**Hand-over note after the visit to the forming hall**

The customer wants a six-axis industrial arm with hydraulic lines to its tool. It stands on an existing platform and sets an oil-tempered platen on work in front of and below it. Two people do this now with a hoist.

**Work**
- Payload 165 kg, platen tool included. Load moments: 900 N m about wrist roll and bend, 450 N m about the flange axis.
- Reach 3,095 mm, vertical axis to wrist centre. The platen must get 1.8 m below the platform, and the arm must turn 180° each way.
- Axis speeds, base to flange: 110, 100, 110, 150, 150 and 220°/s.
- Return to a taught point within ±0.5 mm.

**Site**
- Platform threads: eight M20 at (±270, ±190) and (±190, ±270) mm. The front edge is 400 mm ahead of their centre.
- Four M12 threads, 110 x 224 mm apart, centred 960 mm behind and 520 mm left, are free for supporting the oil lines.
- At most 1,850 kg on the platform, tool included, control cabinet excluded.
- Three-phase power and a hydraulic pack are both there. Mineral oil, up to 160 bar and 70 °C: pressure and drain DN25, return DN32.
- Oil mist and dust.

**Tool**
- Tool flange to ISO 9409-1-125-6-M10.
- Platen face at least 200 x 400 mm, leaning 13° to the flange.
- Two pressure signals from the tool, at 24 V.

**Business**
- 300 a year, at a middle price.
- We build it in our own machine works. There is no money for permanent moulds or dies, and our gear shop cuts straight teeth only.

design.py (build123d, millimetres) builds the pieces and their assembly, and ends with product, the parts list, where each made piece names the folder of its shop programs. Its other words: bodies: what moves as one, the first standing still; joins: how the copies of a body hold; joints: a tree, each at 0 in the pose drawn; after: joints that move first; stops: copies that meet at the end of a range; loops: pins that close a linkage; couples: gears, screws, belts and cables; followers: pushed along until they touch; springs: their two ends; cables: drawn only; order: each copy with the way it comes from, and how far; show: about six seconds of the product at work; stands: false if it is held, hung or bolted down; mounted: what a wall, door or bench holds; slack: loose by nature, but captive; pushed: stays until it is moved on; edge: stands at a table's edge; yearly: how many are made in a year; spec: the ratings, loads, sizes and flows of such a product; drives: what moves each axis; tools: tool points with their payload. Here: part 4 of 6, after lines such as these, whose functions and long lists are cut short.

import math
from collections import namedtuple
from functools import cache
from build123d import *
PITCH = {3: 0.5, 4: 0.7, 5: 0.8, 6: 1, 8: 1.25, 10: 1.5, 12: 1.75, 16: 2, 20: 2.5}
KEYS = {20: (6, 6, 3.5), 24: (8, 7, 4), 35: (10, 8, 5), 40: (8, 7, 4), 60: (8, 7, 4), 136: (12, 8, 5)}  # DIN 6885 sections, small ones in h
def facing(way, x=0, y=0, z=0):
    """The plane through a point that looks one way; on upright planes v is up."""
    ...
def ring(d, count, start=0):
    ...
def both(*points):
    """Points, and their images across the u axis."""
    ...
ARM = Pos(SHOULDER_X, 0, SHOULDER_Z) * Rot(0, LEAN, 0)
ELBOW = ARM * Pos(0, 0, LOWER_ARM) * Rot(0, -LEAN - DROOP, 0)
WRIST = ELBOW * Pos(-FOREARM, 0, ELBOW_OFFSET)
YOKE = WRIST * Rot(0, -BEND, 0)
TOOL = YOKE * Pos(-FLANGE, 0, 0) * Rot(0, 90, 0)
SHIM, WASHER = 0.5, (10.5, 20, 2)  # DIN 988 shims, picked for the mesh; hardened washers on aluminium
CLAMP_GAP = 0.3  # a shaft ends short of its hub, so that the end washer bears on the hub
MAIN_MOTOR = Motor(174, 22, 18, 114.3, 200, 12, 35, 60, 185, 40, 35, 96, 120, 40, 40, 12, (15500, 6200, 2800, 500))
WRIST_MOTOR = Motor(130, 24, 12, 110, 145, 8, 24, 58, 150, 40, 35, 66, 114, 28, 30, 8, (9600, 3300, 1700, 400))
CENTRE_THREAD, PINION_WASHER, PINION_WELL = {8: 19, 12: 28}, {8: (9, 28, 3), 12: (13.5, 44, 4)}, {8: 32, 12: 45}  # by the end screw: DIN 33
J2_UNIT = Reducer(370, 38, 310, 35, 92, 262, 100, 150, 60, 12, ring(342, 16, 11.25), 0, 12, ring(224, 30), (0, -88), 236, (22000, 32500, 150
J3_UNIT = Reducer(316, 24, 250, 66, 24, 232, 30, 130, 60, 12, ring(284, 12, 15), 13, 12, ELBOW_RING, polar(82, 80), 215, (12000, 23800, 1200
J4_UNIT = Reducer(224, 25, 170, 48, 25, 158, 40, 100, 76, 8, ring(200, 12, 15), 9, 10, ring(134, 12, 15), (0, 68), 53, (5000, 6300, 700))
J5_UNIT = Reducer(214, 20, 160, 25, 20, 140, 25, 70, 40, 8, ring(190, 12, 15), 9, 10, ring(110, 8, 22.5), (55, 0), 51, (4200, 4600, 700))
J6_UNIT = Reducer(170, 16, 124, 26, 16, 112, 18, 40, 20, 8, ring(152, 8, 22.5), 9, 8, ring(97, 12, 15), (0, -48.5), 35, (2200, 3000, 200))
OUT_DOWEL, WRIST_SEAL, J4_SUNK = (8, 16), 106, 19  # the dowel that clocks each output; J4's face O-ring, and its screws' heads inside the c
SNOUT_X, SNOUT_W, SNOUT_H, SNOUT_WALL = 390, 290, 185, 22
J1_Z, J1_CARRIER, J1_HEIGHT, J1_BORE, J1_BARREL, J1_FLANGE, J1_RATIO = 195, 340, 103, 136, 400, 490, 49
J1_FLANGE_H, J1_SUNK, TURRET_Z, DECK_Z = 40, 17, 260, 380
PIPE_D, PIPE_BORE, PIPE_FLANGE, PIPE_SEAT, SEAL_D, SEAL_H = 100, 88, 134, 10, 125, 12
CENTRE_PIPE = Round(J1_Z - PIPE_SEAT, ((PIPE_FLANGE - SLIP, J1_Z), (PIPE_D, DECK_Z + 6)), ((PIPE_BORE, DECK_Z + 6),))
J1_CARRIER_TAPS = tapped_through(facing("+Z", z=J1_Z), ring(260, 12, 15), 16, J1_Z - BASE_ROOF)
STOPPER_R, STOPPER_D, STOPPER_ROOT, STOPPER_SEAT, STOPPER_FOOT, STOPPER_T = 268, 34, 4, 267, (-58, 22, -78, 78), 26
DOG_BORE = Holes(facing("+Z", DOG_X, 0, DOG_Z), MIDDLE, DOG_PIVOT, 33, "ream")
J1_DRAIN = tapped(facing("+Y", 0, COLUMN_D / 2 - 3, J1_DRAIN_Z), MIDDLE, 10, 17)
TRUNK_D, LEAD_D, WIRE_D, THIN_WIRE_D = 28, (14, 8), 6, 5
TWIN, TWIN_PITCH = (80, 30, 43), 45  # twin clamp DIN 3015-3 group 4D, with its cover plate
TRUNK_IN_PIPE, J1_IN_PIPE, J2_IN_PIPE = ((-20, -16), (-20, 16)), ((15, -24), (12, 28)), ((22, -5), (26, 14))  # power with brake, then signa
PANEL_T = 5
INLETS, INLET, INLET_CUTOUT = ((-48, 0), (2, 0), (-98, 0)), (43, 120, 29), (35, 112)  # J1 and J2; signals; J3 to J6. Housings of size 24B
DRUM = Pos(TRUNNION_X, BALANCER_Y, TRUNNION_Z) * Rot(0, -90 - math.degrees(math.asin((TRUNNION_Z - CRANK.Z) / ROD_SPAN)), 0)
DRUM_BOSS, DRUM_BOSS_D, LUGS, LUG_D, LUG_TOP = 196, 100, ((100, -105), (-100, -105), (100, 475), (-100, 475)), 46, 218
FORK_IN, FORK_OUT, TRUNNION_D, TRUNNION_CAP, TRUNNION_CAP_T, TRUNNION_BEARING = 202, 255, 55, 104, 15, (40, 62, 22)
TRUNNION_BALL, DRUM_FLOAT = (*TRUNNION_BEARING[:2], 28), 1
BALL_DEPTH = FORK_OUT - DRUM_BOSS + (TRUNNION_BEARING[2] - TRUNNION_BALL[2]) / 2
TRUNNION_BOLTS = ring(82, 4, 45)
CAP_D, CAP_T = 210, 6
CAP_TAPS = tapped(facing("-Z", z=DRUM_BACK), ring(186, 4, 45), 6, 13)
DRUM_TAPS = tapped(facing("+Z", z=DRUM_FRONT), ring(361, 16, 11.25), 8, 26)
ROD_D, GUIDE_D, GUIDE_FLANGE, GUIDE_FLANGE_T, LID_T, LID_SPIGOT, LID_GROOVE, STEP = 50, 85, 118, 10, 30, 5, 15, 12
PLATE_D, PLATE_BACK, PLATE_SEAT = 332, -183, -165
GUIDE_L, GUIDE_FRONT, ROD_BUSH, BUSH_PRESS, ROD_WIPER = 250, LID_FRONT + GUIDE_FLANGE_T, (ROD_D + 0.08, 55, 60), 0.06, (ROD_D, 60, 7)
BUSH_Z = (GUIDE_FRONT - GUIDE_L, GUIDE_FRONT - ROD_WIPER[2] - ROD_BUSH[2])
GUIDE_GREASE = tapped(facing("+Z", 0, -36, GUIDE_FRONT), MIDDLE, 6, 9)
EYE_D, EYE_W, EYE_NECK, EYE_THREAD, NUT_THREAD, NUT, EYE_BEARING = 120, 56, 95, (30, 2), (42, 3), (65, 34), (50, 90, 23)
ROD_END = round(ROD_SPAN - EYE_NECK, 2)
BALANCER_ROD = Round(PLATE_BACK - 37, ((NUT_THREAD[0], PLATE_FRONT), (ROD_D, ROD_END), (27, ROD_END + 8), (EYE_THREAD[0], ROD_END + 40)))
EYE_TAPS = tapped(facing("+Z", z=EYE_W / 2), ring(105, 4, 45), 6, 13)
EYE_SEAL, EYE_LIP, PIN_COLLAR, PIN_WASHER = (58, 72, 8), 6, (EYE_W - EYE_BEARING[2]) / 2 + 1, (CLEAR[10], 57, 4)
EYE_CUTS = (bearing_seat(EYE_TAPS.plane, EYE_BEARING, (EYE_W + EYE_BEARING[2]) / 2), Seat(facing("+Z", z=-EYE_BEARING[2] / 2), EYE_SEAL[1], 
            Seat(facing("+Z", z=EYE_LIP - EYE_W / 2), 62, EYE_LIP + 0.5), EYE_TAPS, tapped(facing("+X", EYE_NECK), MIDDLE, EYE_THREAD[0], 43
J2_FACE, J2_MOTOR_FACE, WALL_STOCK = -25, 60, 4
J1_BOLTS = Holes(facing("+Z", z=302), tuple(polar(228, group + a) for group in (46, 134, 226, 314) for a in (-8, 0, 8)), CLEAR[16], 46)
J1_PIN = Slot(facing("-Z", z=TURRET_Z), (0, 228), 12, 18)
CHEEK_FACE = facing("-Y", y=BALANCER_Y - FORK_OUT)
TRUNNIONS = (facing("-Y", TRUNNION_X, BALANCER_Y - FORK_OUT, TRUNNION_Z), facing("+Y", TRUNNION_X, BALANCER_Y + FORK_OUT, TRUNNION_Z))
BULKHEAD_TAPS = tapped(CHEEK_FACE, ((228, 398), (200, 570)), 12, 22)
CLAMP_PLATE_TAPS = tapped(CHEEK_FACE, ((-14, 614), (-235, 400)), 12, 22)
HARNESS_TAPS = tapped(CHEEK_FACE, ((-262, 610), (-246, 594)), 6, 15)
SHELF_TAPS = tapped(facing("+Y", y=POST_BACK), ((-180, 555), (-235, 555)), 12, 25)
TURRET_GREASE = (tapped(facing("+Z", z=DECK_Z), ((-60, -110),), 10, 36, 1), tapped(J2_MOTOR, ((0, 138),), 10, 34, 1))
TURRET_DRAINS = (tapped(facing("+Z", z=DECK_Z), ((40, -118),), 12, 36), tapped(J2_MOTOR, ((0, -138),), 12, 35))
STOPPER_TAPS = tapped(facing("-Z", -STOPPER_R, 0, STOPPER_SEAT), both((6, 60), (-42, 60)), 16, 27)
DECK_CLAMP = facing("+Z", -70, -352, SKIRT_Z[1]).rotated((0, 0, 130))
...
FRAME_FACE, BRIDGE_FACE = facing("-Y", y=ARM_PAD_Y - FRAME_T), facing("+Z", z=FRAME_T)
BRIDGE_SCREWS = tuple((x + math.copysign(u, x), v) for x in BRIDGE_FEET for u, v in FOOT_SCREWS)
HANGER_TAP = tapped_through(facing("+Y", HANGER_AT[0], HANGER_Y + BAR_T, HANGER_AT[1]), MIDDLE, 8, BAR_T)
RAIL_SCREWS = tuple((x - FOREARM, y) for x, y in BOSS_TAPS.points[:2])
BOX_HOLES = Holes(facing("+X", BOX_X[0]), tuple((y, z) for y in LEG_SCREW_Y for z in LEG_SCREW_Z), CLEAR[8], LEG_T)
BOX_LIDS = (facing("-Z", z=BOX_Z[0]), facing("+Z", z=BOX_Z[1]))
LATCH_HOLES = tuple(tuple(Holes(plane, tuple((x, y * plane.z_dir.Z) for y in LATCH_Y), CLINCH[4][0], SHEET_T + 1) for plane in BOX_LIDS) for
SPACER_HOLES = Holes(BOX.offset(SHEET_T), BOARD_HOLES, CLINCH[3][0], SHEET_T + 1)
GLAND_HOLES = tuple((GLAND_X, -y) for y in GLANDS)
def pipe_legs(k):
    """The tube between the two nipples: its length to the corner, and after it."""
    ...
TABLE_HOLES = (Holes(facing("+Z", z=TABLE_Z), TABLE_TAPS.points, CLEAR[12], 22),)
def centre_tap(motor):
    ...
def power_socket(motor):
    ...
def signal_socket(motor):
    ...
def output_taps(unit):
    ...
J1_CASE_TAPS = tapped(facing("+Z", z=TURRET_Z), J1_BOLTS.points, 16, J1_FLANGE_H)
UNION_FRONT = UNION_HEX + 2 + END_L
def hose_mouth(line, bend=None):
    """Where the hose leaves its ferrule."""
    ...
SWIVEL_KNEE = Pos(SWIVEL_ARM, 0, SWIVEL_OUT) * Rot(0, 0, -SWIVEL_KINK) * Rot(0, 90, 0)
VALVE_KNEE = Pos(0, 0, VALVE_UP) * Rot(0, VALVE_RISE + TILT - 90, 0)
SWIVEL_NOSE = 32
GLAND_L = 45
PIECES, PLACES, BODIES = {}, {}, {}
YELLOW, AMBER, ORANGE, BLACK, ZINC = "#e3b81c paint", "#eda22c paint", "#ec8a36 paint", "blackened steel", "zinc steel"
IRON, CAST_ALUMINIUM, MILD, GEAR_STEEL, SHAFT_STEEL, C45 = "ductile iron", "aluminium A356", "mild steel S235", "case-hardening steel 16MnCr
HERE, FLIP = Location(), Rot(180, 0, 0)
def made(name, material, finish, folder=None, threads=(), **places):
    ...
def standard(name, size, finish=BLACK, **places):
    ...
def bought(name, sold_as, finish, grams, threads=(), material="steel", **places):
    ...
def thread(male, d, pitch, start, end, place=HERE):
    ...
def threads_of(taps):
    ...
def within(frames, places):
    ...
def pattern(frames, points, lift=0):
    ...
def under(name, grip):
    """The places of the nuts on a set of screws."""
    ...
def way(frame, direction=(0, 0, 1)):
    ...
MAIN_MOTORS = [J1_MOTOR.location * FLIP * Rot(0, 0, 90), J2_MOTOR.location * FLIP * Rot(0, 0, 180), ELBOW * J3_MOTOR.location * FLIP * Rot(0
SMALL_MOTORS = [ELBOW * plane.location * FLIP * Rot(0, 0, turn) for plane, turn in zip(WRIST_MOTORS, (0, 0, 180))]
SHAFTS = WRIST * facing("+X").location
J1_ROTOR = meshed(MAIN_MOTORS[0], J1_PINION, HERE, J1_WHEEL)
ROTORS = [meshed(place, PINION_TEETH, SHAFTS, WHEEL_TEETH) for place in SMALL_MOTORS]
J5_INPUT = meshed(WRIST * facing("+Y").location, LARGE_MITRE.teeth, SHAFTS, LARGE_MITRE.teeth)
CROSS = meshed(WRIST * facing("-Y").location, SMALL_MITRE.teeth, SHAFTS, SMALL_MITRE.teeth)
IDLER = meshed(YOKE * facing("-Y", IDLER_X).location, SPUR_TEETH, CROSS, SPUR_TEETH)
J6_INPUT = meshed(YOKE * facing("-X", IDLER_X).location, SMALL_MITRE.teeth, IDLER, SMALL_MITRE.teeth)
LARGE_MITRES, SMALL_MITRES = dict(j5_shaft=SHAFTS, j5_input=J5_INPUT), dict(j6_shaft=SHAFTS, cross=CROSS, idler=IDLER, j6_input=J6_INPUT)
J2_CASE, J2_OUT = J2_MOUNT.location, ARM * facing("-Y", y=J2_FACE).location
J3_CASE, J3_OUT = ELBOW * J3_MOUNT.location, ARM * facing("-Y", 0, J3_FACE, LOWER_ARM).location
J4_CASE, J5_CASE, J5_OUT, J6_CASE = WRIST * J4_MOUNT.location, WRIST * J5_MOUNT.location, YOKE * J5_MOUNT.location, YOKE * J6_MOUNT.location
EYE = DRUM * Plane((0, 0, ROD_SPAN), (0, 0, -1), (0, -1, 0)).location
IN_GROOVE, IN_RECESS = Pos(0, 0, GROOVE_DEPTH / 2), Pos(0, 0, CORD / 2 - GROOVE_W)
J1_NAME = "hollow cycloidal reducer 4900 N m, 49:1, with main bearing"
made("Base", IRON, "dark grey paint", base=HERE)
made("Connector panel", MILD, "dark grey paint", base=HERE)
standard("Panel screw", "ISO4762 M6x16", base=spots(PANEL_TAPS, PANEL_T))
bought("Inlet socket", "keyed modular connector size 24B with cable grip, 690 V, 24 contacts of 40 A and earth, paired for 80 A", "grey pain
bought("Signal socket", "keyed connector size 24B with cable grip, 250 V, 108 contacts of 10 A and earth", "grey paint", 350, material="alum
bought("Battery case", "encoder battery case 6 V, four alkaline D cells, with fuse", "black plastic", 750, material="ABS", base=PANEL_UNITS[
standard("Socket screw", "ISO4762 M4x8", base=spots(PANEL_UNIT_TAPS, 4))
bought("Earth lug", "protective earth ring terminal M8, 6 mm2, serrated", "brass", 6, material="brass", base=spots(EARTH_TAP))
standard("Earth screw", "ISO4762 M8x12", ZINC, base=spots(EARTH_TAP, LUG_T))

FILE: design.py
made("Stop dog", SHAFT_STEEL, BLACK, dog=spots(DOG_BORE))
made("Dog pin", SHAFT_STEEL, BLACK, base=spots(DOG_BORE))
made("Harness grommet", "rubber NBR", "black rubber", base=Pos(0, 0, CENTRE_PIPE.start))
standard("Pipe seal", "ORING 134x3", "black rubber", base=Pos(0, 0, J1_Z) * IN_RECESS)
standard("J1 carrier seal", "ORING 314x3", "black rubber", base=Pos(0, 0, J1_Z) * IN_GROOVE)
standard("J1 case seal", "ORING 410x3", "black rubber", turret=Pos(0, 0, TURRET_Z) * IN_GROOVE.inverse())
made("Centre pipe", C45, BLACK, base=HERE)
standard("Centre pipe screw", "ISO4762 M6x20", base=spots(PIPE_HOLES))
bought("J1 reducer carrier", J1_NAME, "steel", 52000, base=HERE)
bought("J1 reducer case", J1_NAME, BLACK, 34000, threads_of(J1_CASE_TAPS), turret=HERE)
bought("J1 reducer input", J1_NAME, "steel", 5000, j1_gear=HERE)
standard("J1 carrier screw", "ISO4762 M16x120", base=spots(J1_CARRIER_TAPS, J1_HEIGHT - J1_SUNK))
made("J1 centre gear", GEAR_STEEL, "steel", j1_gear=HERE)
made("J1 pinion", GEAR_STEEL, "steel", j1_rotor=J1_ROTOR)

# turret
made("Turret", IRON, YELLOW, turret=HERE)
made("J1 stopper", SHAFT_STEEL, BLACK, turret=STOPPER_TAPS.plane.location)
standard("Stopper screw", "ISO4762 M16x50", turret=spots(STOPPER_TAPS, STOPPER_T))
standard("Turret pin", "ISO2338 12x30", "steel", turret=slot_plane(J1_PIN).offset(-15).location)
standard("Turret screw", "ISO4762 M16x70", turret=spots(J1_BOLTS))
bought("Centre seal", "rotary shaft seal DIN 3760 100 x 125 x 12", "black rubber", 90, material="rubber NBR", turret=Pos(0, 0, DECK_Z - SEAL_H))
bought("Grease nipple", "grease nipple DIN 71412 M10x1", ZINC, 8, [thread(True, 10, 1, 0, -6)], turret=[p for taps in TURRET_GREASE for p in spots(taps)], elbow=within(ELBOW, [p for taps in ELBOW_GREASE for p in spots(taps)]) + within(WRIST, spots(J4_GREASE)),
       rod=within(EYE * EYE_TAPS.plane.location, spots(EYE_GREASE)), yoke=within(YOKE, spots(J6_GREASE)))
bought("Drain bolt", "sealing bolt M12 x 15 with bonded washer", ZINC, 30, [thread(True, 12, PITCH[12], 0, -15)], turret=[p for taps in TURRET_DRAINS for p in spots(taps)], elbow=within(ELBOW, [p for taps in ELBOW_DRAINS for p in spots(taps)]))

# motors
MAIN_NAME, SMALL_NAME = "AC servo motor 4.5 kW 30 N m with brake and absolute encoder", "AC servo motor 2.5 kW 12 N m with brake and absolute encoder"
bought("Main stator", MAIN_NAME, "black paint", MAIN_MOTOR.grams[0], turret=MAIN_MOTORS[:2], elbow=MAIN_MOTORS[2])
bought("Main rotor", MAIN_NAME, "steel", MAIN_MOTOR.grams[1], threads_of(centre_tap(MAIN_MOTOR)), j1_rotor=J1_ROTOR, j2_rotor=MAIN_MOTORS[1], j3_rotor=MAIN_MOTORS[2])
bought("Main brake", MAIN_NAME, "black paint", MAIN_MOTOR.grams[2], turret=MAIN_MOTORS[:2], elbow=MAIN_MOTORS[2])
bought("Main encoder", MAIN_NAME, "#c0281e plastic", MAIN_MOTOR.grams[3], turret=MAIN_MOTORS[:2], elbow=MAIN_MOTORS[2])
standard("Main motor seal", "ORING 120x3", "black rubber", turret=within(MAIN_MOTORS[:2], [IN_GROOVE.inverse()]), elbow=MAIN_MOTORS[2] * IN_GROOVE.inverse())
standard("Main motor screw", "ISO4762 M12x35", turret=pattern(within(MAIN_MOTORS[:2], [FLIP]), ring(MAIN_MOTOR.circle, 4, 45), MAIN_MOTOR.flange),
         elbow=pattern(MAIN_MOTORS[2] * FLIP, ring(MAIN_MOTOR.circle, 4, 45), MAIN_MOTOR.flange))
bought("Wrist stator", SMALL_NAME, "black paint", WRIST_MOTOR.grams[0], elbow=SMALL_MOTORS)
bought("Wrist rotor", SMALL_NAME, "steel", WRIST_MOTOR.grams[1], threads_of(centre_tap(WRIST_MOTOR)), j4_rotor=ROTORS[0], j5_rotor=ROTORS[1], j6_rotor=ROTORS[2])
bought("Wrist brake", SMALL_NAME, "black paint", WRIST_MOTOR.grams[2], elbow=SMALL_MOTORS)

bought("Wrist encoder", SMALL_NAME, "#c0281e plastic", WRIST_MOTOR.grams[3], elbow=SMALL_MOTORS)
standard("Wrist motor seal", "ORING 114x3", "black rubber", elbow=within(SMALL_MOTORS, [IN_GROOVE.inverse()]))
standard("Wrist motor screw", "ISO4762 M8x25", elbow=pattern(within(SMALL_MOTORS, [FLIP]), ring(WRIST_MOTOR.circle, 4, 45), WRIST_MOTOR.flange))

# J2, lower arm and J3
J2_NAME, J3_NAME = "cycloidal reducer 4900 N m, 236:1, with main bearing", "cycloidal reducer 4900 N m, 215:1, with main bearing"
bought("J2 reducer case", J2_NAME, BLACK, J2_UNIT.grams[0], turret=J2_CASE)
bought("J2 reducer carrier", J2_NAME, "steel", J2_UNIT.grams[1], threads_of(output_taps(J2_UNIT)), arm=J2_OUT)
bought("J2 reducer input", J2_NAME, "steel", J2_UNIT.grams[2], j2_rotor=J2_CASE)
standard("J2 seal", "ORING 314x3", "black rubber", turret=J2_CASE * IN_GROOVE)
standard("J2 case screw", "ISO4762 M12x55", turret=pattern(J2_CASE, J2_UNIT.bolts, J2_UNIT.thick))
made("Lower arm", IRON, YELLOW, arm=ARM)
standard("Shoulder ring screw", "ISO4762 M12x60", arm=pattern(J2_OUT, J2_UNIT.out_bolts, J2_FACE - SHOULDER_RING_Y))
standard("Elbow ring screw", "ISO4762 M12x90", arm=pattern(J3_OUT, J3_UNIT.out_bolts, J3_FACE - ELBOW_RING_Y))
bought("J3 reducer case", J3_NAME, BLACK, J3_UNIT.grams[0], elbow=J3_CASE)
bought("J3 reducer carrier", J3_NAME, "steel", J3_UNIT.grams[1], threads_of(output_taps(J3_UNIT)), arm=J3_OUT)
bought("J3 reducer input", J3_NAME, "steel", J3_UNIT.grams[2], j3_rotor=J3_CASE)
standard("J3 seal", "ORING 254x3", "black rubber", elbow=J3_CASE * IN_GROOVE)
standard("J3 case screw", "ISO4762 M12x35", elbow=pattern(J3_CASE, J3_UNIT.bolts, J3_UNIT.thick - J3_UNIT.sunk))

# balancer
made("Balancer drum", IRON, YELLOW, drum=DRUM)
made("Drum lid", IRON, YELLOW, drum=DRUM)
standard("Drum lid screw", "ISO4762 M8x50", drum=within(DRUM, spots(DRUM_TAPS, LID_T)))
made("Drum cap", MILD, YELLOW, drum=DRUM * CAP_TAPS.plane.location)
standard("Drum cap screw", "ISO4762 M6x16", YELLOW, drum=within(DRUM, spots(CAP_TAPS, CAP_T)))
made("Rod guide", C45, BLACK, drum=DRUM)
bought("Rod bush", "wrapped bronze bush with grease pockets ISO 3547 50 x 55 x 60", "bronze", 205, material="phosphor bronze", drum=[DRUM * Pos(0, 0, z) for z in BUSH_Z])
bought("Rod wiper", "metal-cased rod wiper 50 x 60 x 7", "black rubber", 18, material="rubber NBR", drum=DRUM * Pos(0, 0, GUIDE_FRONT - ROD_WIPER[2]))
bought("Guide nipple", "grease nipple DIN 71412 M6", ZINC, 3, [thread(True, 6, PITCH[6], 0, -6)], drum=within(DRUM, spots(GUIDE_GREASE)))
standard("Rod bush screw", "ISO4762 M6x20", drum=within(DRUM, spots(BUSH_HOLES)))
# The springs are hot-coiled from peeled 51CrV4 bar (EN 10089), hardened, peened and preset. They are soft and far preloaded, to keep their stress range small:
# about 305 MPa from upright to level, and 380 to 415 to 30 degrees below it (EN 13906-1, corrected); 805 MPa at most.
# Their ends are ground square, and the middle one is wound left-handed
made("Outer spring", "spring steel", BLACK, drum=DRUM * Pos(0, 0, spring_ends(0)[0]))
made("Middle spring", "spring steel", BLACK, drum=DRUM * Pos(0, 0, spring_ends(1)[0]))
made("Inner spring", "spring steel", BLACK, drum=DRUM * Pos(0, 0, spring_ends(2)[0]))
made("Balancer rod", C45, "chrome", threads=[thread(True, *NUT_THREAD, BALANCER_ROD.start, PLATE_BACK + 8), thread(True, *EYE_THREAD, ROD_END + 40, ROD_END + 8)], rod=DRUM)
made("Spring plate", C45, BLACK, rod=DRUM)
bought("Rod nut", "hexagon nut ISO 8673 M42x3", BLACK, 650, [thread(False, *NUT_THREAD, 0, NUT[1])], rod=DRUM * Pos(0, 0, PLATE_BACK) * FLIP)
made("Rod eye", C45, YELLOW, threads=threads_of(EYE_CUTS[-1]), rod=EYE)
bought("Eye seal", "rotary shaft seal DIN 3760 58 x 72 x 8", "black rubber", 20, material="rubber NBR", rod=EYE * Pos(0, 0, EYE_LIP - EYE_W / 2))
bought("Eye bearing outer", "spherical roller bearing 22210", "steel", 400, rod=EYE * Pos(0, 0, -EYE_BEARING[2] / 2))
bought("Eye bearing inner", "spherical roller bearing 22210", "steel", 200, arm=ARM * EAR.offset(PIN_COLLAR).location)
made("Eye cap", MILD, BLACK, rod=EYE * EYE_TAPS.plane.location)
standard("Eye cap screw", "ISO4762 M6x30", rod=within(PLACES["Eye cap"], spots(EYE_CAP_HOLES)))
made("Crank pin", GEAR_STEEL, "steel", arm=ARM * EAR.location)
made("Pin washer", MILD, BLACK, arm=ARM * EAR.offset(PIN_COLLAR + EYE_BEARING[2]).location)
standard("Pin screw", "ISO4762 M10x25", arm=PLACES["Pin washer"][0] * Pos(0, 0, PIN_WASHER[2]))
TRUNNION_NAME = "sealed maintenance-free spherical plain bearing ISO 12240-1 GE 40"
bought("Trunnion bearing", TRUNNION_NAME, "steel", 170, drum=[plane.offset(DRUM_BOSS - FORK_OUT - TRUNNION_BEARING[2]).location for plane in TRUNNIONS])
bought("Trunnion ball", TRUNNION_NAME, "steel", 140, turret=[plane.offset(-BALL_DEPTH - TRUNNION_BALL[2]).location for plane in TRUNNIONS])
made("Trunnion pin", GEAR_STEEL, BLACK, turret=[plane.location * FLIP for plane in TRUNNIONS])
standard("Trunnion screw", "ISO4762 M8x30", turret=pattern([plane.location for plane in TRUNNIONS], TRUNNION_BOLTS, TRUNNION_CAP_T))

# elbow, forearm and drive shafts
made("Elbow housing", IRON, YELLOW, elbow=ELBOW)
# The three aluminium castings are solution treated and aged to T6 before they are machined
made("Forearm", CAST_ALUMINIUM, YELLOW, elbow=WRIST)
bought("Jig plug", "taper socket plug DIN 906 M8x1", BLACK, 2, [thread(True, JIG_PLUG_TAPS.d, JIG_PLUG_TAPS.pitch, 0, -JIG_PLUG_L)], elbow=within(WRIST, spots(JIG_PLUG_TAPS, -1)))
made("Seal plate", "aluminium 6061-T6", "aluminium", elbow=SHAFTS)
bought("J4 shaft seal", "rotary shaft seal DIN 3760 60 x 80 x 8", "black rubber", 28, material="rubber NBR", elbow=SHAFTS * Pos(0, 0, SEAL_PLATE_X[0] + 1))
standard("Forearm seal", "ORING 230x3", "black rubber", elbow=ELBOW * FOREARM_TAPS.plane.location * IN_RECESS)
standard("Forearm washer", "ISO7089 M10", elbow=within(ELBOW, spots(FOREARM_TAPS, FOREARM_FLANGE_T)))
standard("Forearm screw", "ISO4762 M10x45", elbow=within(ELBOW, spots(FOREARM_TAPS, FOREARM_FLANGE_T + WASHER[2])))
made("J4 pinion", GEAR_STEEL, "steel", j4_rotor=ROTORS[0])
made("J5 pinion", GEAR_STEEL, "steel", j5_rotor=ROTORS[1])
made("J6 pinion", GEAR_STEEL, "steel", j6_rotor=ROTORS[2])
J1_PINION_END = J1_ROTOR * Pos(0, 0, MAIN_MOTOR.reach + CLAMP_GAP)
PINION_ENDS = {f"j{k}_rotor": rotor * Pos(0, 0, WRIST_MOTOR.reach + CLAMP_GAP) for k, rotor in enumerate(ROTORS, 4)}
bought("J1 pinion washer", "extra large washer ISO 7094 13.5 x 44 x 4", ZINC, 43, j1_rotor=J1_PINION_END)
standard("J1 pinion screw", "ISO4762 M12x30", j1_rotor=J1_PINION_END * Pos(0, 0, PINION_WASHER[12][2]))
bought("Pinion washer", "extra large washer ISO 7094 9 x 28 x 3", ZINC, 13, **PINION_ENDS)
standard("Pinion screw", "ISO4762 M8x20", **{body: place * Pos(0, 0, PINION_WASHER[8][2]) for body, place in PINION_ENDS.items()})
made("J4 centre gear", GEAR_STEEL, "steel", j4_shaft=SHAFTS)
made("J5 centre gear", GEAR_STEEL, "steel", j5_gear=SHAFTS)
made("J6 centre gear", GEAR_STEEL, "steel", j6_gear=SHAFTS)
made("J4 drive shaft", SHAFT_STEEL, "steel", j4_shaft=SHAFTS)
made("J5 drive shaft", GEAR_STEEL, "steel", j5_shaft=SHAFTS)
made("J6 drive shaft", GEAR_STEEL, "steel", j6_shaft=SHAFTS)
made("Wrist spindle", SHAFT_STEEL, "steel", cross=CROSS, idler=IDLER)


def keys(frame, shaft):
    return [frame * Pos(shaft.d / 2 - KEYS[shaft.d][2], 0, z) for z, length in shaft.keys]


bought("Long key", "parallel key DIN 6885 A 8 x 7 x 45", "steel", 19, j4_shaft=keys(SHAFTS, J4_SHAFT)[0])
bought("Gear key", "parallel key DIN 6885 A 8 x 7 x 16", "steel", 6, j4_shaft=keys(SHAFTS, J4_SHAFT)[1])
bought("Large key", "parallel key DIN 6885 A 8 x 7 x 18", "steel", 7, j5_shaft=keys(SHAFTS, J5_SHAFT), j5_input=keys(J5_INPUT, J5_SHAFT))
bought("Small key", "parallel key DIN 6885 A 6 x 6 x 14", "steel", 4, j6_shaft=keys(SHAFTS, J6_SHAFT), cross=keys(CROSS, SPINDLE), idler=keys(IDLER, SPINDLE), j6_input=keys(J6_INPUT, J6_SHAFT))
REAR_BEARING, NECK_BEARING = SHAFTS * Pos(0, 0, FOREARM_END.origin.X - B6912[2]), SHAFTS * Pos(0, 0, NECK_BEARING_X)
YOKE_BEARING = WRIST * facing("-Y", y=CASE_IN).location
CROSS_BEARINGS, IDLER_BEARINGS = ([frame * Pos(0, 0, -y) for y in (SPINDLE_BEARING_Y, CASE_FLOOR + B6004[2])] for frame in (CROSS, IDLER))
bought("Rear bearing outer", "sealed ball bearing 6912", "steel", 130, elbow=REAR_BEARING)
bought("Rear bearing inner", "sealed ball bearing 6912", "steel", 65, j4_shaft=REAR_BEARING)
bought("Neck bearing outer", "sealed ball bearing 6008", "steel", 130, wrist=NECK_BEARING)
bought("Neck bearing inner", "sealed ball bearing 6008", "steel", 60, j5_shaft=NECK_BEARING)
bought("Yoke bearing outer", "sealed ball bearing 6812", "steel", 70, yoke=YOKE_BEARING)
bought("Yoke bearing inner", "sealed ball bearing 6812", "steel", 35, wrist=YOKE_BEARING)
standard("Spindle bearing outer", "BEARING 6004", "steel", wrist=CROSS_BEARINGS[0], yoke=[CROSS_BEARINGS[1], *IDLER_BEARINGS])
standard("Spindle bearing inner", "BEARING 6004", "steel", cross=CROSS_BEARINGS, idler=IDLER_BEARINGS)
bought("Large needle bearing", "sealed drawn cup needle bearing HK 4016", "steel", 40, j4_shaft=[SHAFTS * Pos(0, 0, z) for size, z in J4_SHAFT.seats])
bought("Small needle bearing", "sealed drawn cup needle bearing HK 2016", "steel", 19, j5_shaft=[SHAFTS * Pos(0, 0, z) for size, z in J5_SHAFT.seats])
bought("Thrust cage", "needle thrust bearing AXK 6085 with two AS washers", "steel", 78, j4_shaft=SHAFTS * Pos(0, 0, WHEELS[0].end))
bought("Large thrust bearing", "needle thrust bearing AXK 4060 with two AS washers", "steel", 40, j5_gear=SHAFTS * Pos(0, 0, WHEELS[1].end))
bought("Small thrust bearing", "needle thrust bearing AXK 2035 with an AS and an LS washer", "steel", 24, j6_shaft=SHAFTS * Pos(0, 0, SMALL_MITRE.back + SHIM))
bought("Wave spring", "multi-turn wave spring with flat ends 20.4 x 25, free length 8, 200 N at 4", "steel", 3, j6_shaft=SHAFTS * Pos(0, 0, WHEELS[2].end))
bought("Small shim", "shim DIN 988 20 x 28 x 0.5", "steel", 1, **{body: frame * Pos(0, 0, SMALL_MITRE.back) for body, frame in SMALL_MITRES.items()})
bought("Large shim", "shim DIN 988 40 x 50 x 0.5", "steel", 3, **{body: frame * Pos(0, 0, LARGE_MITRE.back) for body, frame in LARGE_MITRES.items()})
made("Gear spacer", C45, "steel", j4_shaft=SHAFTS)
made("Long spacer", C45, "steel", cross=CROSS, idler=IDLER)
made("Neck spacer", C45, "steel", j5_shaft=SHAFTS)
made("Neck sleeve", C45, "steel", wrist=SHAFTS)
bought("Keeper washer", "large washer ISO 7093 4.3 x 12 x 1", ZINC, 1, yoke=within(YOKE, spots(KEEPER_TAPS)))
standard("Keeper screw", "ISO4762 M4x10", yoke=within(YOKE, spots(KEEPER_TAPS, KEEPER_WASHER[2])))
SPINDLE_ENDS = [Pos(0, 0, WRIST_SPUR.end), Pos(0, 0, mitre_profile(SMALL_MITRE)[0][1]) * FLIP]
SHAFT_ENDS = dict(j6_shaft=[SHAFTS * Pos(0, 0, J6_SHAFT.end)], cross=within(CROSS, SPINDLE_ENDS), idler=within(IDLER, SPINDLE_ENDS), j6_input=within(J6_INPUT, SPINDLE_ENDS[1:]))
bought("End washer", "large washer ISO 7093 8.4 x 24 x 2", ZINC, 6, **SHAFT_ENDS)
standard("End screw", "ISO4762 M8x16", **{body: within(ends, [Pos(0, 0, END_WASHER[2])]) for body, ends in SHAFT_ENDS.items()})
J5_INPUT_END = J5_INPUT * Pos(0, 0, mitre_profile(LARGE_MITRE)[0][1]) * FLIP
bought("Mitre washer", "extra large washer ISO 7094 13.5 x 44 x 4", ZINC, 43, j5_input=J5_INPUT_END)
standard("Mitre screw", "ISO4762 M12x30", j5_input=J5_INPUT_END * Pos(0, 0, PINION_WASHER[12][2]))

# wrist
J4_NAME, J5_NAME, J6_NAME = "hollow cycloidal reducer 1200 N m, 53:1, with main bearing", "cycloidal reducer 1100 N m, 51:1, with main bearing", "cycloidal reducer 600 N m, 35:1, with main bearing"
bought("J4 reducer case", J4_NAME, BLACK, J4_UNIT.grams[0], elbow=J4_CASE)
bought("J4 reducer carrier", J4_NAME, YELLOW, J4_UNIT.grams[1], wrist=J4_CASE)
bought("J4 reducer input", J4_NAME, "steel", J4_UNIT.grams[2], j4_shaft=J4_CASE * Rot(0, 0, 180))
standard("J4 seal", "ORING 174x3", "black rubber", elbow=J4_CASE * IN_GROOVE)
standard("J4 case screw", "ISO4762 M8x35", elbow=pattern(J4_CASE, J4_UNIT.bolts, J4_UNIT.thick - J4_UNIT.sunk))
made("Wrist housing", CAST_ALUMINIUM, YELLOW, wrist=WRIST)
made("Neck pad", "rubber NBR", "black rubber", wrist=WRIST * NECK_SEAT.location)
standard("Wrist seal", "ORING 106x3", "black rubber", wrist=J4_CASE * Pos(0, 0, J4_UNIT.out) * IN_GROOVE.inverse())
standard("Wrist screw", "ISO4762 M10x90", wrist=within(WRIST, spots(WRIST_TAPS, J4_UNIT.out + J4_UNIT.back - J4_SUNK)))
made("Large mitre gear", GEAR_STEEL, "steel", **LARGE_MITRES)
made("Small mitre gear", GEAR_STEEL, "steel", **SMALL_MITRES)
made("Wrist spur gear", GEAR_STEEL, "steel", cross_gear=CROSS, idler=IDLER)
bought("J5 reducer case", J5_NAME, BLACK, J5_UNIT.grams[0], wrist=J5_CASE)
bought("J5 reducer carrier", J5_NAME, "steel", J5_UNIT.grams[1], threads_of(output_taps(J5_UNIT)), yoke=J5_OUT)
bought("J5 reducer input", J5_NAME, "steel", J5_UNIT.grams[2], threads_of(J5_INPUT_TAP), j5_input=J5_INPUT)
standard("J5 seal", "ORING 164x3", "black rubber", wrist=J5_CASE * IN_GROOVE)
standard("J5 case screw", "ISO4762 M8x30", wrist=pattern(J5_CASE, J5_UNIT.bolts, J5_UNIT.thick - J5_UNIT.sunk))
made("Wrist yoke", CAST_ALUMINIUM, YELLOW, yoke=YOKE)
standard("Socket plug", "ISO4026 M10x12", yoke=within(YOKE, spots(YOKE_DRAIN, -1)), wrist=within(WRIST, spots(WRIST_DRAIN, -1)), turret=within(PLACES["Trunnion pin"], spots(TRUNNION_HOLES[1], -1)),
         base=spots(J1_DRAIN, -1))
bought("Outlet plug", "socket pipe plug M16 x 8, sealed", BLACK, 9, [thread(True, 16, PITCH[16], 0, -8)], elbow=within(WRIST, spots(J4_DRAIN, -5)), wrist=within(WRIST, spots(BARREL_DRAIN)),
       yoke=within(YOKE, spots(J6_OUTLET)))
made("Seal sleeve", GEAR_STEEL, "steel", wrist=YOKE_BEARING)
bought("Yoke seal", "rotary shaft seal DIN 3760 60 x 72 x 8", "black rubber", 18, material="rubber NBR", yoke=YOKE_BEARING * Pos(0, 0, B6812[2] + 1))
made("Wrist cheek", IRON, YELLOW, yoke=YOKE)
standard("Cheek screw", "ISO4762 M10x40", yoke=within(YOKE, spread(WRIST_CHEEK_HOLES[0].plane, J5_UNIT.out_bolts)))
standard("Foot screw", "ISO4762 M12x55", yoke=within(YOKE, spots(FOOT_TAPS, CHEEK_T)))
standard("Foot dowel", "ISO2338 12x45", "steel", yoke=within(YOKE, spots(FOOT_DOWELS, -24)))
made("Wrist cover", "aluminium 6061-T6", YELLOW, yoke=YOKE)
standard("Wrist cover screw", "ISO4762 M6x16", yoke=within(YOKE, spots(COVER_HOLES[1], -COVER_HOLES[1].depth)))
standard("Wrist grease plug", "ISO4026 M6x8", YELLOW, yoke=within(YOKE, spots(COVER_GREASE, -1)))
bought("J6 reducer case", J6_NAME, BLACK, J6_UNIT.grams[0], yoke=J6_CASE)
bought("J6 reducer carrier", J6_NAME, BLACK, J6_UNIT.grams[1], threads_of(output_taps(J6_UNIT)), tool=J6_CASE)
bought("J6 reducer input", J6_NAME, "steel", J6_UNIT.grams[2], threads_of(SPINDLE_NOSE_TAP), j6_input=J6_INPUT)
standard("J6 seal", "ORING 128x3", "black rubber", yoke=J6_CASE * IN_GROOVE)
standard("J6 case screw", "ISO4762 M8x25", yoke=pattern(J6_CASE, J6_UNIT.bolts, J6_UNIT.thick - J6_UNIT.sunk))
made("Tool flange", C45, BLACK, tool=J6_CASE * Pos(0, 0, J6_UNIT.out))
standard("Flange screw", "ISO4762 M8x20", tool=pattern(PLACES["Tool flange"], J6_UNIT.out_bolts, FLANGE_T - FLANGE_SUNK))
OUTPUTS = dict(arm=((J2_OUT, J2_UNIT), (J3_OUT, J3_UNIT)), wrist=((J4_CASE, J4_UNIT),), yoke=((J5_OUT, J5_UNIT),), tool=((J6_CASE, J6_UNIT),))
standard("Output dowel", "ISO2338 8x16", "steel", **{body: [frame * Pos(*gear.dowel, gear.out - OUT_DOWEL[1] / 2) for frame, gear in outputs] for body, outputs in OUTPUTS.items()})

# tool
made("Tool adapter", MILD, "light grey paint", tool=TOOL)
standard("Tool dowel", "ISO2338 10x24", "steel", tool=within(TOOL, spots(ADAPTER_DOWEL, -ADAPTER_T - 12)))
standard("Tool screw", "ISO4762 M10x30", tool=within(TOOL, spots(ADAPTER_HOLES)))
made("Tool side", MILD, "black paint", tool=pattern(PLATEN, both((0, POST_IN + FRAME_T / 2))))
made("Tool web", MILD, "light grey paint", tool=PLATEN)
made("Tool table", MILD, "black paint", tool=PLATEN)
made("Tool block", MILD, BLACK, tool=PLATEN)
bought("Gallery plug", "screw plug ISO 9974-4 M18x1.5 with NBR seal, 400 bar", ZINC, 35, [thread(True, *PLUG_THREAD, 0, -12)], tool=within(PLATEN, [p for taps in GALLERY_PLUGS for p in spots(taps)]))
bought("Pressure switch", "pressure switch 250 bar 24 V M20x1.5 with keyed M12 socket", "stainless steel", 180, [thread(True, SENSOR_PORTS.d, SENSOR_PORTS.pitch, 0, -12)], tool=within(PLATEN, spots(SENSOR_PORTS)))
standard("Block screw", "ISO4762 M12x40", tool=within(PLATEN, spots(TABLE_HOLES[0])))
made("Platen", MILD, BLACK, tool=PLATEN)
standard("Platen screw", "ISO4762 M8x65", tool=within(PLATEN, spots(PLATEN_HOLES)))

# guard, junction and box at the elbow
made("Motor guard", MILD, YELLOW, elbow=ELBOW)
made("Guard tab", MILD, YELLOW, elbow=ELBOW)
standard("Tab screw", "ISO4762 M6x12", elbow=within(ELBOW, spots(TAB_TAPS, LEG_T)))
standard("Guard screw", "ISO4762 M8x16", elbow=within(ELBOW, spots(GUARD_TAPS, GUARD_T)))
bought("Harness junction", "harness junction box with keyed sockets, 690 V, 80 A for J3 and 40 A for each wrist motor", YELLOW, 1600, material="aluminium", elbow=ELBOW * shifted(JUNCTION_TAPS.plane, JUNCTION_AT).location * Rot(0, 0, 90))
standard("Junction screw", "ISO4762 M6x16", elbow=within(ELBOW, spots(JUNCTION_TAPS, 4)))
made("Near box leg", MILD, ORANGE, elbow=ELBOW)
made("Far box leg", MILD, ORANGE, elbow=ELBOW)
standard("Near leg screw", "ISO4762 M8x35", elbow=within(ELBOW, spots(NEAR_LEG_HOLES)))
standard("Far leg screw", "ISO4762 M8x20", elbow=within(ELBOW, spots(FAR_LEG_TAPS, LEG_T)))
made("Box", MILD, ORANGE, elbow=ELBOW)
standard("Box screw", "ISO4762 M8x20", elbow=within(ELBOW, spots(BOX_HOLES, SHEET_T)))

standard("Leg nut", "ISO7040 M8", ZINC, elbow=under("Near leg screw", ELBOW_WALL_Y - ELBOW_PARTING + LEG_T) + under("Box screw", SHEET_T + LEG_T))
made("Box door", MILD, ORANGE, elbow=ELBOW)
bought("Door seal", "T-section door seal, rubber NBR, joined to a frame", "black rubber", 45, material="rubber NBR", elbow=ELBOW)
# Lever and keeper of each latch are drawn closed, as one piece
bought("Door latch", "toggle latch 90 mm with keeper", ZINC, 45, elbow=within(ELBOW, [p for taps in LATCH_HOLES[0] for p in spots(taps)]))
standard("Latch screw", "ISO4762 M4x8", elbow=within(ELBOW, [p for pair in zip(*LATCH_HOLES) for taps in pair for p in spots(taps, LATCH_T)]))
standard("Latch nut", "CLINCH M4", ZINC, elbow=under("Latch screw", LATCH_T + SHEET_T))
GLAND_PLACES = within(ELBOW, spread(BOX_LIDS[0], GLAND_HOLES))
bought("Conduit gland", "conduit gland M20x1.5", "black plastic", 15, [thread(True, *GLAND_THREAD, 0, -11)], "PA6", elbow=GLAND_PLACES[:2])
bought("Blanking plug", "blanking plug M20x1.5", "black plastic", 4, [thread(True, *GLAND_THREAD, 0, -11)], "PA6", elbow=GLAND_PLACES[2])
bought("Gland nut", "gland locknut M20x1.5", "black plastic", 3, [thread(False, *GLAND_THREAD, 0, 6)], "PA6", elbow=under("Conduit gland", SHEET_T) + under("Blanking plug", SHEET_T))
bought("Board spacer", "male-female spacer M3 x 10", "brass", 2, [thread(True, 3, PITCH[3], 0, -4), thread(False, 3, PITCH[3], SPACER_H, 3)], "brass", elbow=within(ELBOW, spots(SPACER_HOLES)))
standard("Spacer nut", "CLINCH M3", ZINC, elbow=under("Board spacer", SHEET_T))
made("Terminal board", "FR4", "green", elbow=ELBOW * SPACER_HOLES.plane.offset(SPACER_H).location)
standard("Board screw", "ISO4762 M3x6", elbow=within(ELBOW, spots(SPACER_HOLES, SPACER_H + BOARD_T)))

# hose brackets
made("Side bulkhead", MILD, AMBER, turret=HERE)
made("Spare collar", MILD, AMBER, turret=spread(CHEEK_FACE, (SPARE_PORT,), PLATE_T))
made("Clamp plate", MILD, AMBER, turret=HERE)
standard("Cheek plate screw", "ISO4762 M12x30", turret=spots(BULKHEAD_TAPS, PLATE_T) + spots(CLAMP_PLATE_TAPS, PLATE_T))
made("Harness plate", MILD, YELLOW, turret=HERE)
standard("Harness plate screw", "ISO4762 M6x16", YELLOW, turret=spots(HARNESS_TAPS, HARNESS_T))
TRUNK_CLAMPS = dict(turret=[DECK_CLAMP.location, PLATE_CLAMP.location], arm=[ARM * plane.location for plane in ARM_CLAMPS])
bought("Trunk clamp", "twin clamp DIN 3015-3 group 4D, 28 mm, with cover plate", "black plastic", 95, material="PP", **TRUNK_CLAMPS)
standard("Trunk clamp screw", "ISO4762 M8x55", turret=spots(DECK_TAP, TWIN[2]), arm=TRUNK_CLAMPS["arm"][1] * Pos(0, 0, TWIN[2]))
standard("Plate clamp screw", "ISO4762 M8x50", turret=spots(PLATE_TAP, TWIN[2]), arm=within(ARM, spots(BRACKET_CLAMP_TAP, TWIN[2])))
made("Harness bracket", MILD, YELLOW, arm=ARM)
standard("Harness bracket screw", "ISO4762 M8x20", arm=within(ARM, spots(BRACKET_TAPS, HARNESS_T)))
made("Rear bulkhead", MILD, AMBER, turret=HERE)
standard("Rear bulkhead screw", "ISO4762 M12x30", turret=spots(SHELF_TAPS, BAR_T))
BRIDGE_PLACES = [ARM * facing("-Y", 0, BRIDGE_Y, z).location for z in BRIDGES]
made("Arm frame", MILD, AMBER, arm=ARM)
standard("Frame screw", "ISO4762 M10x25", arm=within(ARM, spots(FRAME_TAPS, FRAME_T)))
made("Bridge foot", MILD, AMBER, arm=within(BRIDGE_PLACES, [Pos(x, 0, -FOOT_SIZE[1]) * Rot(0, 0, 180 * (x < 0)) for x in BRIDGE_FEET]))
made("Bridge", MILD, AMBER, arm=BRIDGE_PLACES)
standard("Bridge screw", "ISO4762 M6x25", arm=pattern(BRIDGE_PLACES, BRIDGE_SCREWS, FRAME_T))
standard("Bridge nut", "ISO7040 M6", ZINC, arm=under("Bridge screw", FRAME_T + FOOT_T))
made("Forearm rail", MILD, AMBER, elbow=ELBOW)
standard("Rail screw", "ISO4762 M10x25", elbow=pattern(ELBOW, RAIL_SCREWS, RAIL_Z + PLATE_T))
made("Saddle", MILD, AMBER, elbow=ELBOW)
made("Pipe stand", MILD, AMBER, elbow=ELBOW)
made("Pipe plate", MILD, AMBER, elbow=ELBOW)
made("Hanger arm", MILD, AMBER, elbow=ELBOW)
PIPE_PLACES = [ELBOW * Plane((PIPE_FRONT + WELD_NIPPLE_L, y, z), (0, 0, 1), (1, 0, 0)).location for y, z, first, second in PIPES]
PIPE_BACKS = [place * Pos(0, 0, first) * Rot(0, PIPE_BEND * bool(second), 0) * Pos(0, 0, second) for place, (first, second) in zip(PIPE_PLACES, map(pipe_legs, range(3)))]
PIPE_FRONTS = within(PIPE_PLACES, [FLIP])
made("Pressure pipe", MILD, AMBER, elbow=PIPE_PLACES[0])
made("Drain pipe", MILD, AMBER, elbow=PIPE_PLACES[1])
made("Return pipe", MILD, AMBER, elbow=PIPE_PLACES[2])
THIN_NIPPLE, THICK_NIPPLE = ([thread(True, line.thread, END_PITCH, WELD_NIPPLE_L, WELD_NIPPLE_L - END_L - 2)] for line in (THIN, THICK))
bought("Thin weld nipple", "weld connector ISO 8434-1 28L M36x2", AMBER, 130, THIN_NIPPLE, elbow=PIPE_BACKS[:2] + PIPE_FRONTS[:2])
bought("Thick weld nipple", "weld connector ISO 8434-1 35L M45x2", AMBER, 190, THICK_NIPPLE, elbow=PIPE_BACKS[2:] + PIPE_FRONTS[2:])
bought("Retractor", "spring cable retractor 3 kg", AMBER, 700, material="aluminium", elbow=ELBOW * HANGER_TAP.plane.location)
standard("Retractor screw", "ISO4762 M8x20", elbow=within(ELBOW, spots(HANGER_TAP, 10)))
made("Conduit carrier", MILD, YELLOW, carrier=ELBOW)
bought("Carrier bush", "cable bush 10 x 14 x 8", "black rubber", 1, material="rubber NBR", carrier=within(ELBOW, spread(CARRIER_FACE, CARRIER_EYES, -BAR_T / 2)))
made("Post foot", MILD, AMBER, base=Pos(*POST_AT))
made("Post leg", MILD, AMBER, base=pattern(POST_BASE, both((0, POST_GAP / 2))))
made("Post rung", MILD, AMBER, base=POST_BASE * Pos(0, 0, RUNG_AT) * Rot(90, 0, 0))
made("Post bar", MILD, AMBER, "clamp_bar", base=POST_HEAD)
# The loop bar hangs on the hoses that it spaces; it is counted to the lower arm
made("Loop bar", MILD, "black paint", "clamp_bar", arm=LOOP)

# hose clamps: each list is pressure, drain, return, but the loop bar's is drain, pressure, return. The two halves of a body are drawn closed, as one piece
POST_CLAMPS, LOOP_CLAMPS = (pattern(frame, [(x, 0) for x in BAR_CLAMPS], FRAME_T) for frame in (POST_HEAD, LOOP))
SIDE_CLAMPS = within(spread(CHEEK_FACE, TURRET_CLAMPS, PLATE_T), [Rot(0, 0, 90)])
LOW_CLAMPS, HIGH_CLAMPS = ([*pattern(bridge, [(x, 0) for x in BRIDGE_CLAMPS], FRAME_T), ARM * shifted(FRAME_FACE, at).location] for bridge, at in zip(BRIDGE_PLACES, FRAME_CLAMPS))
# The clamps on the cheek grip, and the loop bar grips the thick hose. The thin ones draw further as J2 leans, so they slide through the bar
# in smooth guides, as all three do on the lower arm and on the post
THIN_GRIPS, THICK_GRIPS = dict(turret=SIDE_CLAMPS[:2]), dict(turret=SIDE_CLAMPS[2:], arm=LOOP_CLAMPS[2:])
THIN_GUIDES = dict(base=POST_CLAMPS[:2], arm=LOW_CLAMPS[:2] + HIGH_CLAMPS[:2] + LOOP_CLAMPS[:2])
THICK_GUIDES = dict(base=POST_CLAMPS[2:], arm=LOW_CLAMPS[2:] + HIGH_CLAMPS[2:])
THIN_CLAMPS, THICK_CLAMPS = ({body: grips.get(body, []) + guides.get(body, []) for body in grips | guides} for grips, guides in ((THIN_GRIPS, THIN_GUIDES), (THICK_GRIPS, THICK_GUIDES)))
bought("Thin clamp", "hose clamp body DIN 3015-1 group 5, 36 mm", "#16261e plastic", 45, material="PP", **THIN_GRIPS)
bought("Thin guide", "smooth-bore sliding hose guide, body DIN 3015-1 group 5, 38 mm", "#16261e plastic", 52, material="PA6", **THIN_GUIDES)
bought("Thin clamp cap", "clamp cover plate DIN 3015-1 group 5", ZINC, 45, **THIN_CLAMPS)
standard("Thin clamp screw", "ISO4762 M6x70", **{body: pattern(at, ring(THIN.clamp_pitch, 2), THIN.clamp_h + CLAMP_CAP) for body, at in THIN_CLAMPS.items()})
bought("Thick clamp", "hose clamp body DIN 3015-1 group 6, 48 mm", "#16261e plastic", 60, material="PP", **THICK_GRIPS)
bought("Thick guide", "smooth-bore sliding hose guide, body DIN 3015-1 group 6, 50 mm", "#16261e plastic", 70, material="PA6", **THICK_GUIDES)
bought("Thick clamp cap", "clamp cover plate DIN 3015-1 group 6", ZINC, 57, **THICK_CLAMPS)
standard("Thick clamp screw", "ISO4762 M6x80", **{body: pattern(at, ring(THICK.clamp_pitch, 2), THICK.clamp_h + CLAMP_CAP) for body, at in THICK_CLAMPS.items()})

# unions and hose ends
REAR_UNIONS, SIDE_UNIONS = spread(facing("+Z", z=SHELF_Z), SHELF_PORTS), spread(CHEEK_FACE, BULKHEAD_PORTS, PLATE_T)
LOCKNUTS = within(REAR_UNIONS, [Pos(0, 0, -BAR_T) * FLIP]) + within(SIDE_UNIONS, [Pos(0, 0, -PLATE_T) * FLIP])
ON_FRONT, ON_BACK = Pos(0, 0, UNION_FRONT - END_L), Pos(0, 0, END_L - UNION_BACK) * FLIP
SUPPLY_ENDS, UNDER_ENDS = within(REAR_UNIONS, [ON_FRONT]), within(REAR_UNIONS, [ON_BACK * Rot(0, 0, 94)])
LINK_ENDS, SIDE_ELBOWS = within(SIDE_UNIONS, [ON_BACK * Rot(0, 0, 52)]), within(SIDE_UNIONS, [ON_FRONT * Rot(0, 0, 168)])
SWIVELS, RETURN_VALVE = within(PLATEN, within(spots(END_PORTS), [Rot(0, 0, 180 - SWIVEL_RISE - TILT)])), PLATEN * spots(TOP_PORT)[0]
PIPE_INLETS, PIPE_OUTLETS = (within(ends, [Pos(0, 0, WELD_NIPPLE_L - END_L)]) for ends in (PIPE_BACKS, PIPE_FRONTS))
TOOL_ENDS = [SWIVELS[0] * SWIVEL_KNEE * Pos(0, 0, SWIVEL_NOSE), SWIVELS[1] * SWIVEL_KNEE * Pos(0, 0, SWIVEL_NOSE), RETURN_VALVE * VALVE_KNEE * Pos(0, 0, VALVE_ARM)]
STRAIGHT_ENDS = dict(turret=(SUPPLY_ENDS, LINK_ENDS[1:]), elbow=(PIPE_INLETS, PIPE_OUTLETS), tool=(TOOL_ENDS,))


def union_threads(line):
    return [thread(True, line.thread, END_PITCH, UNION_FRONT, UNION_HEX), thread(True, line.thread, END_PITCH, -UNION_BACK, 0)]


bought("Thin union", "bulkhead union ISO 8434-1 28L M36x2", ZINC, 380, union_threads(THIN), turret=REAR_UNIONS[:2] + SIDE_UNIONS[:2])
bought("Thick union", "bulkhead union ISO 8434-1 35L M45x2", ZINC, 560, union_threads(THICK), turret=REAR_UNIONS[2:] + SIDE_UNIONS[2:])
bought("Thin locknut", "bulkhead locknut M36x2", ZINC, 60, [thread(False, THIN.thread, END_PITCH, 0, LOCKNUT_H)], turret=LOCKNUTS[:2] + LOCKNUTS[3:5])
bought("Thick locknut", "bulkhead locknut M45x2", ZINC, 80, [thread(False, THICK.thread, END_PITCH, 0, LOCKNUT_H)], turret=LOCKNUTS[2::3])
THIN_NUT, THICK_NUT = ([thread(False, line.thread, END_PITCH, 0, END_L)] for line in (THIN, THICK))
bought("Thin hose end", "straight crimp fitting DKOL, 24 degree cone with O-ring, DN25 M36x2", ZINC, 480, THIN_NUT, **{body: [p for ends in sets for p in ends[:-1]] for body, sets in STRAIGHT_ENDS.items()})
bought("Thick hose end", "straight crimp fitting DKOL, 24 degree cone with O-ring, DN32 M45x2", ZINC, 850, THICK_NUT, **{body: [ends[-1] for ends in sets] for body, sets in STRAIGHT_ENDS.items()})
bought("Thin hose elbow", "90 degree crimp fitting DKOL, 24 degree cone with O-ring, DN25 M36x2", ZINC, 700, THIN_NUT, turret=[*SIDE_ELBOWS[:2], UNDER_ENDS[1]])
bought("Thick hose elbow", "90 degree crimp fitting DKOL, 24 degree cone with O-ring, DN32 M45x2", ZINC, 1300, THICK_NUT, turret=SIDE_ELBOWS[2:])
bought("Thin hose bend", "60 degree crimp fitting DKOL, 24 degree cone with O-ring, DN25 M36x2", ZINC, 580, THIN_NUT, turret=UNDER_ENDS[0])
bought("Thick hose bend", "60 degree crimp fitting DKOL, 24 degree cone with O-ring, DN32 M45x2", ZINC, 1100, THICK_NUT, turret=UNDER_ENDS[2])
bought("Shallow hose bend", "30 degree crimp fitting DKOL, 24 degree cone with O-ring, DN25 M36x2", ZINC, 530, THIN_NUT, turret=LINK_ENDS[0])
bought("Port stud", "straight stud ISO 8434-1 22L, M27x2 with NBR seal to M30x2", ZINC, 120, [thread(True, *PORT_THREAD, 0, -END_L), thread(True, STUD_THREAD, END_PITCH, STUD_TOP, STUD_HEX)], tool=[*SWIVELS, RETURN_VALVE])
STUD_NUT = thread(False, STUD_THREAD, END_PITCH, STUD_HEX + 2, STUD_TOP)  # only the nut turns: elbows and valve go on as they lie
bought("Swivel elbow", "swivel-nut elbow ISO 8434-1, 22L M30x2 with NBR O-ring to 28L M36x2", ZINC, 1400, [STUD_NUT, thread(True, THIN.thread, END_PITCH, SWIVEL_NOSE + END_L, SWIVEL_NOSE - 2, SWIVEL_KNEE)], tool=SWIVELS)
bought("Return valve", "angled check valve ISO 8434-1, swivel nut 22L M30x2 with NBR O-ring to 35L M45x2", BLACK, 2600, [STUD_NUT, thread(True, THICK.thread, END_PITCH, VALVE_ARM + END_L, VALVE_ARM - 2, VALVE_KNEE)], tool=RETURN_VALVE)

# ================================================================ hoses and cables

FRAMES = {"base": HERE, "turret": HERE, "arm": ARM, "elbow": ELBOW, "tool": PLATEN}
RUBBER, SLEEVING = "black rubber", "#6f6a64 plastic"


def via(body, *points):
    """Points of a run, in the frame of the link that carries them."""
    return [(body, (FRAMES[body] * Pos(*p)).position, None) for p in points]


def leaving(body, place):
    return [(body, place.position, way(place))]


def entering(body, place):
    return [(body, place.position, -way(place))]


def clamped(body, clamp, line):
    return [(body, (clamp * Pos(0, y, line.clamp_h / 2)).position, way(clamp, (0, 1, 0))) for y in (-CLAMP_W / 2, CLAMP_W / 2)]


def run(d, finish, *legs):
    stops = [stop for leg in legs for stop in leg]
    through = []
    for k, (body, point, heading) in enumerate(stops):
        if heading is None:
            before, after = point - stops[max(k - 1, 0)][1], stops[min(k + 1, len(stops) - 1)][1] - point
            heading = before * after.length ** 2 + after * before.length ** 2 if 0 < k < len(stops) - 1 else before + after
        through.append([body, point, heading.normalized()])
    return {"d": d, "finish": finish, "through": through}


BIGHT_X, BIGHT_Y, BIGHT_R = 975, 560, (420, 360, 300)  # a U of each supply hose lies on the platform behind the post
ARCHES = (((960, -512, 932), (690, -164, 1106), (474, 28, 1066)), ((948, -420, 988), (654, -94, 1194), (434, 70, 1166)), ((956, -334, 1030), (676, -152, 1258), (472, -30, 1274), (326, 56, 1100)))
LINKS = ((404, -220, 427), (350, -220, 448), (322, -220, 376))
CHEEK_RUNS = (((60, -616, 528),), ((60, -610, 454),), ((70, -633, 391), (32, -617, 382), (-8, -598, 370)))
SHOULDER_LOOPS = (((-352, -600, 470), (-474, -616, 502), (4, -510, 228)), ((-372, -550, 430), (-616, -524, 570), (-74, -508, 220)), ((-420, -550, 370), (-616, -490, 508), (16, -454, 124)))
ELBOW_RISES = (((106, -510, 1260),), ((-8, -470, 1216),), ((90, -438, 996), (140, -466, 1226)))
ELBOW_FALLS = (((124, -80, 656), (-316, -40, 824)), ((134, 28, 490), (-156, 88, 550)), ((340, -130, 348), (160, -74, 560), (-200, -22, 730)))
WRIST_LOOPS = (((-1150, -86, 558), (-1478, -160, 498)), ((-1152, -116, 478), (-1428, -200, 418)), ((-1200, -42, 554), (-1494, -86, 540)))


def bight(k):
    """From the site's pipe round the U, and up toward the post."""
    r, z, y = BIGHT_R[k], LINES[k].hose / 2, POST_AT[1] + BAR_CLAMPS[k]
    stops = (("+Y", BIGHT_X - r, POST_AT[1]), ("+Y", BIGHT_X - r, BIGHT_Y), ("+X", BIGHT_X, BIGHT_Y + r), ("-Y", BIGHT_X + r, BIGHT_Y), ("-Y", BIGHT_X + r, y + 480))
    return [stop for heading, *at in stops for stop in leaving("base", facing(heading, *at, z).location)] + via("base", (BIGHT_X + 200 + r / 3, y + 50, 330))


def hoses(k):
    line, loop = LINES[k], LOOP_CLAMPS[(1, 0, 2)[k]]
    straight, elbow = hose_mouth(line), hose_mouth(line, line.elbow)
    return [run(line.hose, RUBBER, *legs) for legs in (
        (bight(k), clamped("base", POST_CLAMPS[k], line), via("base", ARCHES[k][0]), via("turret", *ARCHES[k][1:]), entering("turret", SUPPLY_ENDS[k] * straight)),
        (leaving("turret", UNDER_ENDS[k] * hose_mouth(line, UNDER_BENDS[k])), via("turret", LINKS[k]), entering("turret", LINK_ENDS[k] * hose_mouth(line, LINK_BENDS[k]))),
        (leaving("turret", SIDE_ELBOWS[k] * elbow), via("turret", *CHEEK_RUNS[k]), clamped("turret", SIDE_CLAMPS[k], line), via("turret", *SHOULDER_LOOPS[k][:2]), via("arm", SHOULDER_LOOPS[k][2]),
         clamped("arm", LOW_CLAMPS[k], line), clamped("arm", HIGH_CLAMPS[k], line), via("arm", *ELBOW_RISES[k]), clamped("arm", loop, line),
         via("elbow", *ELBOW_FALLS[k]), entering("elbow", PIPE_INLETS[k] * straight)),
        (leaving("elbow", PIPE_OUTLETS[k] * straight), via("elbow", *WRIST_LOOPS[k]), entering("tool", TOOL_ENDS[k] * straight)))]


TRUNK_IN_BASE = ((294, -86, 44), (298, 0, 44))
TRUNK_TO_DECK = (((6, -54, 470), (44, -128, 490), (62, -212, 446), (44, -258, 390)), ((-4, -12, 468), (110, -84, 534), (162, -252, 420)))
TRUNK_TO_PLATE = (((-220, -412, 352), (-314, -466, 452)), ((-196, -442, 350), (-288, -468, 474)))
TRUNK_LOOPS = (((-435, -504, 684), (-506, -503, 678), (-551, -499, 638), (-570, -494, 594), (-577, -484, 556), (-587, -463, 518), (-619, -424, 481), (-688, -373, 485), (-732, -347, 537), (-744, -340, 602)),
               ((-395, -495, 707), (-455, -478, 706), (-499, -464, 676), (-525, -454, 635), (-542, -446, 592), (-566, -433, 552), (-611, -413, 521), (-679, -389, 525), (-725, -374, 567), (-745, -369, 634)))
TRUNK_IN_ARM = (((20, -306, 452), (22, -336, 664)), ((-20, -306, 458), (-20, -336, 664)))
TRUNK_ON_ELBOW = (((-74, -328, 12), (-201, -334, 185), (-399, -203, 281), (-512, -150, 221), (-478, -98, 19)), ((-111, -331, 33), (-217, -345, 145), (-437, -238, 250), (-482, -172, 203), (-447, -109, 28)))
J1_LEADS = ((100, J1_IN_PIPE[0], (120, -66, 94), ((36, -56, 632), (4, 38, 698))), (100, J1_IN_PIPE[1], (110, -4, 98), ((30, 28, 640), (20, 110, 728))))
J2_LEADS = ((122, J2_IN_PIPE[0], (122, -46, 98), ((0, 12, 476), (-150, 80, 544), (-448, 110, 570), (-486, 316, 600), (-592, 380, 602))),
            (122, J2_IN_PIPE[1], (110, -14, 114), ((10, 42, 470), (-152, 82, 518), (-458, 100, 544), (-566, 320, 560), (-660, 400, 580))))
ELBOW_LEADS = (((-80, (-152, 206, -44), (22, 232, -2)), (-100, (-152, 190, -76), (-34, 226, -20))),
               ((-60, (-146, 198, 22), (36, 186, 218), (154, 62, 228)), (-60, (-172, 210, 38), (60, 204, 240), (164, 22, 246))),
               ((-15, (-186, 198, 74), (36, 268, 292), (148, 186, 300)), (-15, (-200, 188, 110), (40, 202, 320), (154, 110, 310))),
               ((-38, (-116, 194, 52), (62, 174, 114), (150, 64, 140)), (-38, (-154, 206, 12), (62, 194, 170), (146, 100, 166))))
CONDUITS = (((194, -44, -278), (38, -4, -362), (-170, 0, -386), (-260, 4, -300), (-250, 14, -196)),
            ((216, 58, -264), (86, 202, -242), (-100, 266, -90), (-450, 200, 70), (-760, 156, -30)))

JUNCTION_PLACE = PLACES["Harness junction"][0]


def up_the_pipe(inlet, height, in_pipe, in_base):
    return (leaving("base", facing("-X", SNOUT_X + PANEL_T, INLETS[inlet][0], height).location) + via("base", in_base)
            + leaving("base", Pos(*in_pipe, J1_Z - PIPE_SEAT)) + leaving("turret", Pos(*in_pipe, DECK_Z)))


def plugged(body, place, motor, k):
    return entering(body, place * (power_socket, signal_socket)[k](motor))


def trunk(k):
    """It takes J1's twist over the 1.2 m from its socket to the deck, and is clamped on each side of J2 and before J3."""
    deck, plate, low, high = ([(body, (clamp * Pos((0.5 - k) * TWIN_PITCH, y, TWIN[2] / 2)).position, way(clamp, (0, 1, 0))) for y in (-TWIN[1] / 2, TWIN[1] / 2)]
                              for body, clamps in TRUNK_CLAMPS.items() for clamp in clamps)
    return run(TRUNK_D, SLEEVING, up_the_pipe(2 - k, 66, TRUNK_IN_PIPE[k], TRUNK_IN_BASE[k]), via("turret", *TRUNK_TO_DECK[k]), deck, via("turret", *TRUNK_TO_PLATE[k]), plate,
               via("turret", *TRUNK_LOOPS[k]), low, via("arm", *TRUNK_IN_ARM[k]), high,
               via("elbow", *TRUNK_ON_ELBOW[k]), entering("elbow", JUNCTION_PLACE * Pos(0, -20 - 45 * k, JUNCTION[2])))


def turret_lead(k, place, height, in_pipe, in_base, points):
    return run(LEAD_D[k], RUBBER, up_the_pipe(k, height, in_pipe, in_base), via("turret", *points), plugged("turret", place, MAIN_MOTOR, k))


def elbow_lead(k, place, motor, z, *points):
    outlet = JUNCTION_PLACE * facing("+Y", z - JUNCTION_AT[1], JUNCTION[1] / 2, 28 + 27 * k).location
    return run(LEAD_D[k], RUBBER, leaving("elbow", outlet), via("elbow", *points), plugged("elbow", place, motor, k))


def conduit(k):
    return leaving("elbow", GLAND_PLACES[k] * Pos(0, 0, GLAND_L)) + via("elbow", *CONDUITS[k])
